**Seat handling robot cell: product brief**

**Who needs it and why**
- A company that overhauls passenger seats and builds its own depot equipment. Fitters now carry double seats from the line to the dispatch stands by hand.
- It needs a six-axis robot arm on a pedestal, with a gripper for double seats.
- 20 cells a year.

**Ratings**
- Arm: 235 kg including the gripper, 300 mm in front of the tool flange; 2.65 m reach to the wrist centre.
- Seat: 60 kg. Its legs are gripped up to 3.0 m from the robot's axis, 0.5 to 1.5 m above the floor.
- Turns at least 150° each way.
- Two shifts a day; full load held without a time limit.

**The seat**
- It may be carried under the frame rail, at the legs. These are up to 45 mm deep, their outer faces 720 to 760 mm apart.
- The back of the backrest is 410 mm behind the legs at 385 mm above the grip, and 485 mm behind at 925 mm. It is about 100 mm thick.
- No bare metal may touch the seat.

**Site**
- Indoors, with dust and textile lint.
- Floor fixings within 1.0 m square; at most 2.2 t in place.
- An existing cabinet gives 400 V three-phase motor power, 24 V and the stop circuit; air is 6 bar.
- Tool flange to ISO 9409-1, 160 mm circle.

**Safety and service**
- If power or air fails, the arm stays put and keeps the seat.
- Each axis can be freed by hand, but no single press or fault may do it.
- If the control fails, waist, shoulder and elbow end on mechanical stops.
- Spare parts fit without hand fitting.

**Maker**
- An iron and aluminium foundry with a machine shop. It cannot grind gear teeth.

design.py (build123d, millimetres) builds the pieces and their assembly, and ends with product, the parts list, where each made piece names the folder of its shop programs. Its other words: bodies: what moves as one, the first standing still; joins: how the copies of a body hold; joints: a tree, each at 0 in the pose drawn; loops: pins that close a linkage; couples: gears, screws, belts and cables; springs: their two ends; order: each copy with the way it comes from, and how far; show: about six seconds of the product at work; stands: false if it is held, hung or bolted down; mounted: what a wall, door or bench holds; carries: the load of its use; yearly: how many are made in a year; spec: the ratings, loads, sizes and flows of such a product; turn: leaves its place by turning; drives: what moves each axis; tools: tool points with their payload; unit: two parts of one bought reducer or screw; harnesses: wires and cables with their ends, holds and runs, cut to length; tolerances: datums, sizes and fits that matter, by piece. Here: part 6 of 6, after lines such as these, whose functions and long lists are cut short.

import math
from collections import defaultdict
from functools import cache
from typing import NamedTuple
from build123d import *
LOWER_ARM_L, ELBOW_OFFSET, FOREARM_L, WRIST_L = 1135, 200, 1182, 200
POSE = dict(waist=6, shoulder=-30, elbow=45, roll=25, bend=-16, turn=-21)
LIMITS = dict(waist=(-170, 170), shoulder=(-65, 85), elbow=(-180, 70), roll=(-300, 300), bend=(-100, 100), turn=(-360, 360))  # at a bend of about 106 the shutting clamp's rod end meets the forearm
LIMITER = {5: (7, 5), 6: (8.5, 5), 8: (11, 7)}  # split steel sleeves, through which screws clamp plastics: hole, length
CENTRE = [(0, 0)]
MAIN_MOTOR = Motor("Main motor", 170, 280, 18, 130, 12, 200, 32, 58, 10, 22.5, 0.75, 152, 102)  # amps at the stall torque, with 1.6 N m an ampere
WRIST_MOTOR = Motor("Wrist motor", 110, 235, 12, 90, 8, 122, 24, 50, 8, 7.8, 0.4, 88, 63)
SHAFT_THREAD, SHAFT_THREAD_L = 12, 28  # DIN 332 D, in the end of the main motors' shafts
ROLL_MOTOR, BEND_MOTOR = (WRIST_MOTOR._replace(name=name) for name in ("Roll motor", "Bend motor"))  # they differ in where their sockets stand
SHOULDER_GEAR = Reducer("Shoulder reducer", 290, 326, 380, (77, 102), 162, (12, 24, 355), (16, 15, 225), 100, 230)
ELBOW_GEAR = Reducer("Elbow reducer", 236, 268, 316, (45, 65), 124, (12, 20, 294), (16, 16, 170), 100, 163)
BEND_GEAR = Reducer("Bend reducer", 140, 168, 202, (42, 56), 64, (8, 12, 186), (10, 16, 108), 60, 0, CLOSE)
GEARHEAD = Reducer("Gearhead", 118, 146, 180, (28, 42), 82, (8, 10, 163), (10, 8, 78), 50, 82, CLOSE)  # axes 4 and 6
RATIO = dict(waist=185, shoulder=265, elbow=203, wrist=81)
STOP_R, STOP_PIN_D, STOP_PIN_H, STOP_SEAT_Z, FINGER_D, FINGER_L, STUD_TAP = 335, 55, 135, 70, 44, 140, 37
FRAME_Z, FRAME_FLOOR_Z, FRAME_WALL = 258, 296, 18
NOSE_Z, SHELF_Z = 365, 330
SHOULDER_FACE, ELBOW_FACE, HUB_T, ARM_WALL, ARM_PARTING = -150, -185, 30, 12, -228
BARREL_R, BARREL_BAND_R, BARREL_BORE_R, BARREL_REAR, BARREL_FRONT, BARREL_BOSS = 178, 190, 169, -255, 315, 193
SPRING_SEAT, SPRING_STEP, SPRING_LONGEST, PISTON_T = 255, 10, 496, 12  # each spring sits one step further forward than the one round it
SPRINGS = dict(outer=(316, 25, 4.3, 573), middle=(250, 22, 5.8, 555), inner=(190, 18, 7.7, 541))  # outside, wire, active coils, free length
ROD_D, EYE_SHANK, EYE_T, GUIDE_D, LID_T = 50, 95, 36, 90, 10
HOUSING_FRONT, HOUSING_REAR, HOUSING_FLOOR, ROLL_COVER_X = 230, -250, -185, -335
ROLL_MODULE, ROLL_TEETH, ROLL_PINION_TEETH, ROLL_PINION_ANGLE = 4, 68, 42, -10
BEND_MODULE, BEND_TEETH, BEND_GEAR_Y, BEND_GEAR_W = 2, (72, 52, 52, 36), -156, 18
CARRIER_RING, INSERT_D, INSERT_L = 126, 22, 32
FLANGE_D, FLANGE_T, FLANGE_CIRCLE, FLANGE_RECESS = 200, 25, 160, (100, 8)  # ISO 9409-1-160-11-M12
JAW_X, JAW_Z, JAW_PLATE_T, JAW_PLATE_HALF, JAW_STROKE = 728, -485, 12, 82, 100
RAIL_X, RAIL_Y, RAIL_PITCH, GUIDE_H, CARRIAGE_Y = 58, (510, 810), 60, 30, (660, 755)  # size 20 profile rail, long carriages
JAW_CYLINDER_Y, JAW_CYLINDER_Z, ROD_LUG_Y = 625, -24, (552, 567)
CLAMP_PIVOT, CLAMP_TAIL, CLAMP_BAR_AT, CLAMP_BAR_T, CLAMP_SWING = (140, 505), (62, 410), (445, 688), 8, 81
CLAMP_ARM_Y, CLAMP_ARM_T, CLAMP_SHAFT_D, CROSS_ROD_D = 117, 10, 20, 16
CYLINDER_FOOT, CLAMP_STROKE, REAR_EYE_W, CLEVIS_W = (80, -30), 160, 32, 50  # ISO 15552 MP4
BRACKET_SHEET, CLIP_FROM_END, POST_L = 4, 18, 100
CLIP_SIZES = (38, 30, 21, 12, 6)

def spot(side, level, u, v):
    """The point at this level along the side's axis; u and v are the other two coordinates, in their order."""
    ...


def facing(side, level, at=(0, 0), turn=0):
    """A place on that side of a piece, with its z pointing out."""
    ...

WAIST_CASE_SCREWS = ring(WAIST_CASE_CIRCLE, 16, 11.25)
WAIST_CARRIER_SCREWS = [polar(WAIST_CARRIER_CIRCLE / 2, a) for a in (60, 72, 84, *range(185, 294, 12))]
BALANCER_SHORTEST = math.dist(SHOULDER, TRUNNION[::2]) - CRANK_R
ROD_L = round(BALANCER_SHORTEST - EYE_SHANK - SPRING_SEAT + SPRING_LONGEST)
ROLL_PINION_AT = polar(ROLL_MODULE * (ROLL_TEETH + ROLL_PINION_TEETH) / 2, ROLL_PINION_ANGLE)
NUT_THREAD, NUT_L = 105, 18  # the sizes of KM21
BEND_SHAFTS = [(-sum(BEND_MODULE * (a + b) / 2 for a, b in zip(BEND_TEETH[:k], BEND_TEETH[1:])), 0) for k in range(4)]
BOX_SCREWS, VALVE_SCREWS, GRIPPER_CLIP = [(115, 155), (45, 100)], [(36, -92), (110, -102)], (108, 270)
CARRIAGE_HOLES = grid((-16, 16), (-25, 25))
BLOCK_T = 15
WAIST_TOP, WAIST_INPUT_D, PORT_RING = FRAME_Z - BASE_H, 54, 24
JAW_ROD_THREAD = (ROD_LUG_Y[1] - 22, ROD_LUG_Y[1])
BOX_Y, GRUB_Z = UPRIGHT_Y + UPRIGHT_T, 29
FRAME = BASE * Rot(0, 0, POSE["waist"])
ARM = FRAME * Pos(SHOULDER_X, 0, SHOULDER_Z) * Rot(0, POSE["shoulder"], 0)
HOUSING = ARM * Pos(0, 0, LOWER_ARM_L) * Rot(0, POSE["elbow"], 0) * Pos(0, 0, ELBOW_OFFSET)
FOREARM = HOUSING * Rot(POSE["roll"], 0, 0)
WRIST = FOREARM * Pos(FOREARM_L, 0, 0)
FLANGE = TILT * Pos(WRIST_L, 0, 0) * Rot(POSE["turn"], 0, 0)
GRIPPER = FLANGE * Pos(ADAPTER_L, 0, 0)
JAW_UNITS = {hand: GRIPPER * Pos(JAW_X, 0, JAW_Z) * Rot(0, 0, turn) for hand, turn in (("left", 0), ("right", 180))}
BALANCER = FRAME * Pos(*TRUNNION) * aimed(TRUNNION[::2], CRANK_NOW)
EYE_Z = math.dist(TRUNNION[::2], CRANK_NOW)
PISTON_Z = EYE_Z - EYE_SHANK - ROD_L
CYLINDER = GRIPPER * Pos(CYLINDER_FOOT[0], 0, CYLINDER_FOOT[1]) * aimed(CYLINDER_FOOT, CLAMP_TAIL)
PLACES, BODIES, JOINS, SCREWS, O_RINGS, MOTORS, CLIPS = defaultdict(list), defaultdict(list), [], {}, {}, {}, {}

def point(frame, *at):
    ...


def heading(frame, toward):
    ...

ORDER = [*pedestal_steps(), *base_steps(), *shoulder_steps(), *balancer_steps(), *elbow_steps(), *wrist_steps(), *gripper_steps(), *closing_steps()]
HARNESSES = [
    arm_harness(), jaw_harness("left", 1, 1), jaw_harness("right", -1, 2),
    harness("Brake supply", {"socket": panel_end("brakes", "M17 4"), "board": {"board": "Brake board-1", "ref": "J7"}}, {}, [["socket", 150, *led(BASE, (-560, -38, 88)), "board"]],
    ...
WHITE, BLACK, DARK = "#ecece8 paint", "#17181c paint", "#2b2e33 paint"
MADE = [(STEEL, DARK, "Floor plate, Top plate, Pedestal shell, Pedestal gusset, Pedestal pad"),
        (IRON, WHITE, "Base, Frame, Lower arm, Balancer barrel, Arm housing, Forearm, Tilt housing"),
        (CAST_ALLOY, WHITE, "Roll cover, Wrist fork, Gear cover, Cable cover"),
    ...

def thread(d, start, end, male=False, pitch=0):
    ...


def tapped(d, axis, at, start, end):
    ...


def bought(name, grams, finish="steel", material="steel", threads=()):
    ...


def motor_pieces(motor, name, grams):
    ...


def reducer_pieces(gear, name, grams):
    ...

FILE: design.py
def bearing_pieces(piece, name, grams):
    return {f"{piece} {which} ring": bought(name, round(share * grams), "ground steel", "bearing steel 100Cr6") for which, share in (("inner", 0.4), ("outer", 0.6))}


def socket_pieces(piece, name, size, grams):
    return {piece: bought(name, grams, "nickel", "brass", [thread(size, (0, 0, 0), (0, 0, -16), True, 1.5)]),
            piece + " nut": bought(f"hex lock nut M{size}x1.5", size * size // 64, "nickel", "brass", [thread(size, (0, 0, 0), (0, 0, 5), pitch=1.5)])}


WAIST_UNIT = f"hollow two-stage cycloidal reducer {RATIO['waist']}:1, 4900 N m, with input gear, main bearings and two seals"
GUIDE_UNIT = "profile rail and carriage 20, long, 300 long, 21.2 kN"
JAW_UNIT = "round air cylinder 32 x 100, 483 N at 6 bar, nose M24x2, with flow controls and two position switches"
CLEVIS_UNIT = "clevis foot for a 50 mm air cylinder, with its pin"
CLAMP_UNIT = "ISO 15552 air cylinder 50 x 200, 1178 N at 6 bar, with a 40 mm stop tube, rear eye, flow controls and two position switches"
FLANGE_UNIT = "two-bolt flange bearing for a 20 mm shaft, 12.8 kN"
SMALL_SERVO = f"AC servo motor 400 V 2.2 kW, 12.5 N m and {WRIST_MOTOR.amps} A at stall, 30 N m peak, 4000 rpm at most, with resolver, 24 V spring brake and IP67 sockets"
BOUGHT = {
    **motor_pieces(MAIN_MOTOR, f"AC servo motor 400 V 5.5 kW, 36 N m and {MAIN_MOTOR.amps} A at stall, 86 N m peak, 4000 rpm at most, with resolver and 24 V spring brake", (6000, 12800, 9850, 2600, 400)),
    **motor_pieces(WRIST_MOTOR, SMALL_SERVO + " sunk in its side", (2200, 3250, 3300, 950, 250)),
    **motor_pieces(BEND_MOTOR, SMALL_SERVO + " on its end", (2200, 3250, 3300, 950, 250)),
    **motor_pieces(ROLL_MOTOR, SMALL_SERVO + " on its side", (2250, 3250, 3300, 950, 250)),
    **reducer_pieces(SHOULDER_GEAR, f"two-stage cycloidal reducer {RATIO['shoulder']}:1, 8000 N m, with main bearings and seal", (19000, 56000, 3600, 1150, 80, 2600)),
    **reducer_pieces(ELBOW_GEAR, f"two-stage cycloidal reducer {RATIO['elbow']}:1, 6000 N m, with main bearings and seal", (10200, 37000, 2000, 700, 65, 1950)),
    **reducer_pieces(BEND_GEAR, f"cycloidal reducer {RATIO['wrist']}:1, 1350 N m, with input shaft, main bearings and seal", (2750, 7000, 400, 230, 30, 425)),
    **reducer_pieces(GEARHEAD, f"sealed cycloidal reducer {RATIO['wrist']}:1, 850 N m, with motor flange and main bearings", (4000, 4500, 250, 240, 25, 350)),
    "Waist reducer case": bought(WAIST_UNIT, 38000, WHITE, threads=tapped(16, "Z", WAIST_CASE_SCREWS, 0, 30)),
    "Waist reducer carrier": bought(WAIST_UNIT, 62000, threads=tapped(16, "Z", WAIST_CARRIER_SCREWS, WAIST_TOP, WAIST_TOP - 30)),
    "Waist reducer bearing": bought(WAIST_UNIT, 2800, "ground steel"), "Waist reducer seal": bought(WAIST_UNIT, 150, "black rubber", "rubber FKM"),
    "Waist reducer lower seal": bought(WAIST_UNIT, 120, "black rubber", "rubber FKM"), "Waist reducer input": bought(WAIST_UNIT, 2600),
    **bearing_pieces("Front bearing", "taper roller bearing 32926, 130 x 180 x 32", 2400), **bearing_pieces("Rear bearing", "taper roller bearing 32924, 120 x 165 x 29", 1800),
    **bearing_pieces("Support bearing", "ball bearing 61820-2RS C3, 100 x 125 x 13", 310), **bearing_pieces("Idler bearing", "ball bearing 6204, 20 x 47 x 14", 106),
    **bearing_pieces("Eye bearing", "sealed spherical plain bearing GEM 40 ES-2RS, 40 x 62 x 38", 340),
    "Front seal": bought("rotary shaft seal 160 x 190 x 15", 190, "black rubber", "rubber NBR"), "Rear seal": bought("rotary shaft seal 100 x 125 x 12", 80, "black rubber", "rubber NBR"),
    "Trunnion bush": bought("solid bronze bush with graphite plugs 40 x 50 x 25", 150, "bronze", "phosphor bronze"),
    "Lock nut": bought("slotted lock nut M105x2, tapped for a locking screw", 850,
                       threads=[thread(NUT_THREAD, (0, 0, 0), (0, 0, NUT_L), pitch=2), *tapped(8, "X", [(0, NUT_L / 2)], 70, NUT_THREAD / 2)]),
    **{piece: {**bought(name, grams, "blackened steel", "spring steel"), "flexible": True}
       for piece, name, grams in (("Bore circlip", "bore circlip DIN 472 47 x 1.75, groove 49.5 x 1.85", 6.5), ("Shaft circlip", "shaft circlip DIN 471 20 x 1.2, groove 19 x 1.3", 1.3),
                                  ("Clevis circlip", "shaft circlip DIN 471 12 x 1, groove 11.5 x 1.1", 0.5), ("Liner circlip", "shaft circlip DIN 471 80 x 2.5, groove 76.5 x 2.65", 27),
                                  ("Wheel circlip", "shaft circlip DIN 471 24 x 1.2, groove 22.9 x 1.3", 1.8))},
    "Rod wiper": bought("rod wiper seal 50 x 60 x 7, metal-cased", 18, "black rubber", "rubber NBR"), "Roll shim": bought("shim ring DIN 988 120 x 150 x 2", 99),
    "Grease nipple": bought("grease nipple DIN 71412 A M6", 3, "zinc steel", threads=[thread(6, (0, 0, 0), (0, 0, -5.5), True)]),
    "Jack plug": bought("nylon screw plug M12", 2, "black plastic", "PA6", [thread(12, (0, 0, 0), (0, 0, -9), True)]),
    "Thread insert": bought("solid steel thread insert, M16 in M22x1.5, 32 long", 45, "zinc steel",
                            threads=[thread(INSERT_D, (0, 0, INSERT_L), (0, 0, 0), True, 1.5), thread(16, (0, 0, INSERT_L), (0, 0, 0))]),
    "Jaw limiter": bought("split steel sleeve (compression limiter) 8.5 x 16, for M6", 3, "zinc steel"),
    **{f"Limiter M{size}": bought(f"split steel sleeve (compression limiter) {d} x {length}, for M{size}", grams, "zinc steel") for (size, (d, length)), grams in zip(LIMITER.items(), (0.6, 0.95, 2.2))},
    "Roll key": bought("parallel key DIN 6885 A 20 x 12 x 63", 110),
    "Oil plug": bought("screw plug DIN908 M20x1.5 with sealing ring", 45, "blackened steel", threads=[thread(20, (0, 0, 0), (0, 0, -14), True, 1.5)]),
    "Power socket": bought("heavy-duty panel socket size 24 B, IP65, six modules of 4 poles and earth, 830 V 40 A", 380, "#8d9196 paint", "aluminium"),
    **socket_pieces("Signal socket", "M17 panel socket, 4 poles, fixing thread M20x1.5", 20, 80),
    **socket_pieces("Air bulkhead", "push-in bulkhead fitting for 8 mm hose", 16, 40),
    **{f"Clip {d}": bought(f"rubber-lined steel cable clamp {d} mm, for M6", d, "zinc steel") for d in CLIP_SIZES},
    "Clip post": bought("hexagon standoff M6 x 100, male and female", 110, "zinc steel", threads=[thread(6, (0, 0, 0), (0, 0, -10), True), thread(6, (0, 0, POST_L), (0, 0, POST_L - 14))]),
    "Rail": bought(GUIDE_UNIT, 663, "ground steel"), "Carriage": bought(GUIDE_UNIT, 390, "ground steel", threads=tapped(5, "Z", CARRIAGE_HOLES, GUIDE_H, GUIDE_H - 6)),
    "Jaw cylinder": bought(JAW_UNIT, 420, "stainless steel", "stainless steel", [thread(24, *(spot("Y", y, 0, JAW_CYLINDER_Z) for y in (JAW_CYLINDER_Y, JAW_CYLINDER_Y - BLOCK_T)), True, 2)]),
    "Jaw piston": bought(JAW_UNIT, 220, "chrome", threads=[thread(10, *(spot("Y", y, 0, JAW_CYLINDER_Z) for y in JAW_ROD_THREAD[::-1]), True, 1.25)]),
    "Clamp cylinder": bought(CLAMP_UNIT, 1750, "anodised aluminium", "aluminium"),
    "Clamp piston": bought(CLAMP_UNIT, 860, "chrome", threads=[thread(16, (0, 0, 368), (0, 0, 400), True, 1.5)]),
    "Rod end": bought("rod end, bore 16, female M16x1.5", 230, "zinc steel", threads=[thread(16, (0, 0, -64), (0, 0, -34), pitch=1.5)]),
    "Rod nut": bought("thin lock nut, M16x1.5", 19, "zinc steel", threads=[thread(16, (0, 0, 0), (0, 0, 8), pitch=1.5)]),
    "Jaw rod nut": bought("piston rod nut, M10x1.25", 8, "zinc steel", threads=[thread(10, (0, 0, 0), (0, 0, 6), pitch=1.25)]),
    "Clevis foot": bought(CLEVIS_UNIT, 380, "zinc steel"), "Clevis pin": bought(CLEVIS_UNIT, 54, "zinc steel"),
    "Bearing housing": bought(FLANGE_UNIT, 330, "#1d2b28 paint", "cast iron"),
    "Bearing insert": bought(FLANGE_UNIT, 80, "ground steel", threads=tapped(6, "X", [(0, GRUB_Z)], 14.5, CLAMP_SHAFT_D / 2)),
    "Junction box": bought("junction box 180 x 110 x 145, IP65, with 24 V fieldbus module", 1100, "#b9bdc0 plastic", "PC"),
    "Valve terminal": bought("valve terminal, three 5/2 double solenoid valves 24 V 1 W, with pilot check valves and pressure switch", 1200, "aluminium", "aluminium"),
    "Earth stud": {"bought": "ISO4762 M6x25", "finish": "zinc steel"}, "Lock washer": bought("serrated lock washer 6.4 x 11 x 0.7", 0.3, "zinc steel"),
    "Tube cap": bought("ribbed plug for square tube 40 x 40 x 3", 9, "black plastic", "PE"),
    "Pin washer": bought("large washer ISO 7093 M16, 17 x 50 x 3", 41, "zinc steel"),
    "Foot bolt": {"bought": "ISO4017 M24x90"}, "Foot washer": {"bought": "ISO7089 M24"}, **{f"Washer M{size}": {"bought": f"ISO7089 M{size}"} for size in (5, 6, 10)},
    "Nut M6": {"bought": "ISO4032 M6"}, "Nut M10": {"bought": "ISO4032 M10"}, "Grub screw": {"bought": "ISO4026 M6x6"}, "Locking screw": {"bought": "ISO4026 M8x16"},
    "Pin screw": {"bought": "ISO4026 M8x16", "finish": "blackened steel"}, "Dowel 16x50": {"bought": "ISO2338 16x50"},
    "Dowel 8x20": {"bought": "ISO2338 8x20"}, "Dowel 12x30": {"bought": "ISO2338 12x30"}, "Dowel 12x80": {"bought": "ISO2338 12x80"}, "Standoff": {"bought": "STANDOFF M3x10"},
    **{piece: {"bought": name, "material": "rubber NBR"} for piece, name in O_RINGS.items()},
    **{piece: {"bought": name, "finish": "blackened steel"} for piece, name in SCREWS.items()}}  # grade 12.9; screws, studs, cylinder noses and the rod eye are set with threadlocker
BOUGHT["Main motor rotor"]["threads"] = tapped(SHAFT_THREAD, "Z", CENTRE, -MAIN_MOTOR.shaft_l, SHAFT_THREAD_L - MAIN_MOTOR.shaft_l)
BOUGHT["Junction box"]["threads"], BOUGHT["Valve terminal"]["threads"] = (tapped(6, "Y", at, BOX_Y, BOX_Y + 12) for at in (BOX_SCREWS, VALVE_SCREWS))
PIECES = {name: {"folder": name.lower().replace(" ", "_"), "material": material, "finish": finish} for material, finish, names in MADE for name in names.split(", ")}
for piece, planned in {"Stop finger": [thread(24, (0, 0, -6), (0, 0, -32), True)], "Frame": tapped(24, "Z", [(STOP_R, 0)], NOSE_Z, NOSE_Z + STUD_TAP),
                       "Balancer rod": [thread(24, (0, 0, ROD_L + 6), (0, 0, ROD_L + 36), True)], "Rod eye": tapped(24, "Z", [(0, EYE_T / 2)], -EYE_SHANK, 42 - EYE_SHANK)}.items():
    PIECES[piece]["threads"] = planned


def joint(name, on, moves, place, side="+Z", kind="hinge", **more):
    return {"name": name, "type": kind, "on": on, "moves": moves, "at": point(place), "axis": heading(place, side), **more}


AXES = dict(waist=("base", "frame", FRAME * Pos(0, 0, FRAME_Z), "+Z"), shoulder=("frame", "lower arm", ARM * Pos(0, SHOULDER_FACE, 0), "+Y"),
            elbow=("lower arm", "arm housing", ARM * Pos(0, ELBOW_FACE, LOWER_ARM_L), "+Y"), roll=("arm housing", "forearm", FOREARM, "+X"),
            bend=("forearm", "tilt housing", WRIST, "+Y"), turn=("tilt housing", "gripper", FLANGE, "+X"))
# Rated torque is what an axis holds without end: the lesser of the reducer's and of the motor's stall torque through the gearing at 85 %.
RATINGS = dict(waist=(4900, 11000, 100), shoulder=(8000, 19000, 90), elbow=(6000, 14500, 90), roll=(1330, 3000, 170), bend=(1330, 3000, 120), turn=(820, 1900, 190))  # N m, N m, degrees a second
# Each of these pairs is screwed together on the bench, its two dowel holes are reamed through both pieces, and both are given the same number.
REAMED_TOGETHER = [["Centre plate", "Upright"], ["Upright", "Tube collar"], ["End plate", "Bracket flange"], ["Bracket flange", "Jaw bracket"], ["Jaw bracket", "Rail plate"]]
SEAT_KG = 60  # the gripper's rating: a double seat on the jaws, 1120 mm from the bend axis, which with the gripper asks at most 1190 N m of that axis' 1330

product = {
    "name": "Seat dispatch robot",
    "yearly": 20,
    "pieces": {**PIECES, **BOUGHT},
    "bodies": dict(BODIES),
    "joins": JOINS,  # dowels (m6 in H7) and the tube caps' ribs are drawn at their holes' size
    "joints": [*(joint(name, *axis, range=[limit - POSE[name] for limit in LIMITS[name]]) for name, axis in AXES.items()),
               *(joint(axis + " rotor", m["body"], axis + " rotor", m["place"]) for axis, m in MOTORS.items()),
               joint("roll pinion", "arm housing", "roll pinion", HOUSING * facing("+X", HOUSING_FLOOR, ROLL_PINION_AT)),
               *(joint(name, "forearm", name, WRIST * facing("+Y", BEND_GEAR_Y, at)) for name, at in zip(("bend wheel", "bend idler 1", "bend idler 2"), BEND_SHAFTS)),
               joint("balancer swing", "frame", "barrel", BALANCER, "+Y"),
               joint("balancer stroke", "barrel", "balancer rod", BALANCER * Pos(0, 0, BARREL_FRONT), kind="slide", range=[BALANCER_SHORTEST - EYE_Z - 1, BALANCER_SHORTEST - EYE_Z + 270]),
               *(joint(hand + " jaw", "gripper", hand + " jaw", unit * Pos(0, JAW_CYLINDER_Y, JAW_CYLINDER_Z), "-Y", "slide", range=[0, JAW_STROKE]) for hand, unit in JAW_UNITS.items()),
               joint("clamp", "gripper", "clamp", GRIPPER * facing("+Y", 0, CLAMP_PIVOT), range=[0, CLAMP_SWING]),
               joint("cylinder swing", "gripper", "clamp cylinder", CYLINDER, "+Y"),
               joint("cylinder stroke", "clamp cylinder", "clamp piston", CYLINDER * Pos(0, 0, 333), kind="slide", range=[0, CLAMP_STROKE])],
    "loops": [{"between": ["balancer rod", "lower arm"], "at": point(BALANCER, 0, 0, EYE_Z), "axis": heading(BALANCER, "+Y")},
              {"between": ["clamp piston", "clamp"], "at": point(GRIPPER, CLAMP_TAIL[0], 0, CLAMP_TAIL[1]), "axis": heading(GRIPPER, "+Y")}],
    "couples": [*({"follows": axis + " rotor", "drive": axis, "ratio": sign * RATIO[axis], "between": [f"{axis.capitalize()} reducer input-1", f"{axis.capitalize()} reducer {part}-1"], "unit": True}
                  for axis, sign, part in (("waist", -1, "carrier"), ("shoulder", 1, "carrier"), ("elbow", -1, "carrier"))),
                {"follows": "roll pinion", "drive": "roll", "ratio": -ROLL_TEETH / ROLL_PINION_TEETH, "between": ["Roll pinion-1", "Roll wheel-1"]},
                {"follows": "roll rotor", "drive": "roll pinion", "ratio": RATIO["wrist"], "between": ["Gearhead input-1", "Gearhead carrier-1"], "unit": True},
                {"follows": "bend wheel", "drive": "bend", "ratio": RATIO["wrist"], "between": ["Bend reducer input-1", "Bend reducer carrier-1"], "unit": True},
                {"follows": "bend idler 1", "drive": "bend wheel", "ratio": -BEND_TEETH[0] / BEND_TEETH[1], "between": ["Bend idler-1", "Bend wheel-1"]},
                {"follows": "bend idler 2", "drive": "bend idler 1", "ratio": -BEND_TEETH[1] / BEND_TEETH[2], "between": ["Bend idler-2", "Bend idler-1"]},
                {"follows": "bend rotor", "drive": "bend idler 2", "ratio": -BEND_TEETH[2] / BEND_TEETH[3], "between": ["Bend pinion-1", "Bend idler-2"]},
                {"follows": "turn rotor", "drive": "turn", "ratio": -RATIO["wrist"], "between": ["Gearhead input-2", "Gearhead carrier-2"], "unit": True}],
    "springs": [{"copy": which.capitalize() + " spring-1", "from": ["balancer rod", point(BALANCER, 0, 0, PISTON_Z + k * SPRING_STEP)],
                 "to": ["barrel", point(BALANCER, 0, 0, SPRING_SEAT + k * SPRING_STEP)]} for k, which in enumerate(SPRINGS)],
    "drives": [*({"joint": axis, "by": [MOTORS[axis]["stator"], MOTORS[axis]["rotor"]], "rated": rated, "peak": peak, "speed": speed, "brake": True} for axis, (rated, peak, speed) in RATINGS.items()),
               *({"joint": hand + " jaw", "by": [f"Jaw cylinder-{k}", f"Jaw piston-{k}"], "rated": 415, "peak": 483, "speed": 200} for k, hand in enumerate(JAW_UNITS, 1)),
               {"joint": "clamp", "by": ["Clamp cylinder-1", "Clamp piston-1"], "rated": 80, "peak": 96, "speed": 90}],
    "tools": [{"on": "Tool flange-1", "at": point(FLANGE, 300, 0, 0), "payload_kg": 135}],  # the arm's rating at its standard load centre, on top of the gripper's own mass
    "carries": [{"on": ["Left jaw-1", "Right jaw-1"], "newtons": round(9.81 * SEAT_KG)}],
    "tolerances": {"together": REAMED_TOGETHER},
    "harnesses": HARNESSES,
    "order": ORDER,
    "show": [{"move": {"waist": 40, "shoulder": 55, "elbow": -18, "roll": -25, "bend": -36, "turn": 21}, "seconds": 1.6},
             {"move": {"left jaw": JAW_STROKE, "right jaw": JAW_STROKE, "clamp": CLAMP_SWING}, "seconds": 1},
             {"move": {"shoulder": 25, "elbow": -30, "bend": 6}, "seconds": 1},
             {"move": {"waist": -75, "roll": 20, "bend": 2, "turn": -23}, "seconds": 1.6},
             {"move": {"shoulder": 65, "elbow": -25, "roll": -25, "bend": -39, "turn": 21}, "seconds": 1.2},
             {"move": {"left jaw": 0, "right jaw": 0, "clamp": 0}, "seconds": 1},
             {"move": dict.fromkeys(POSE, 0), "seconds": 1.4}],
    "stands": False,
    "mounted": ["Floor plate-1"],
    "spec": {"grams": 1700000, "volts": 400, "mates": [["Tool flange-1", f"PCD {FLANGE_CIRCLE}"]]},  # arm 1250 kg; pedestal 350 and gripper 100 are estimates
}
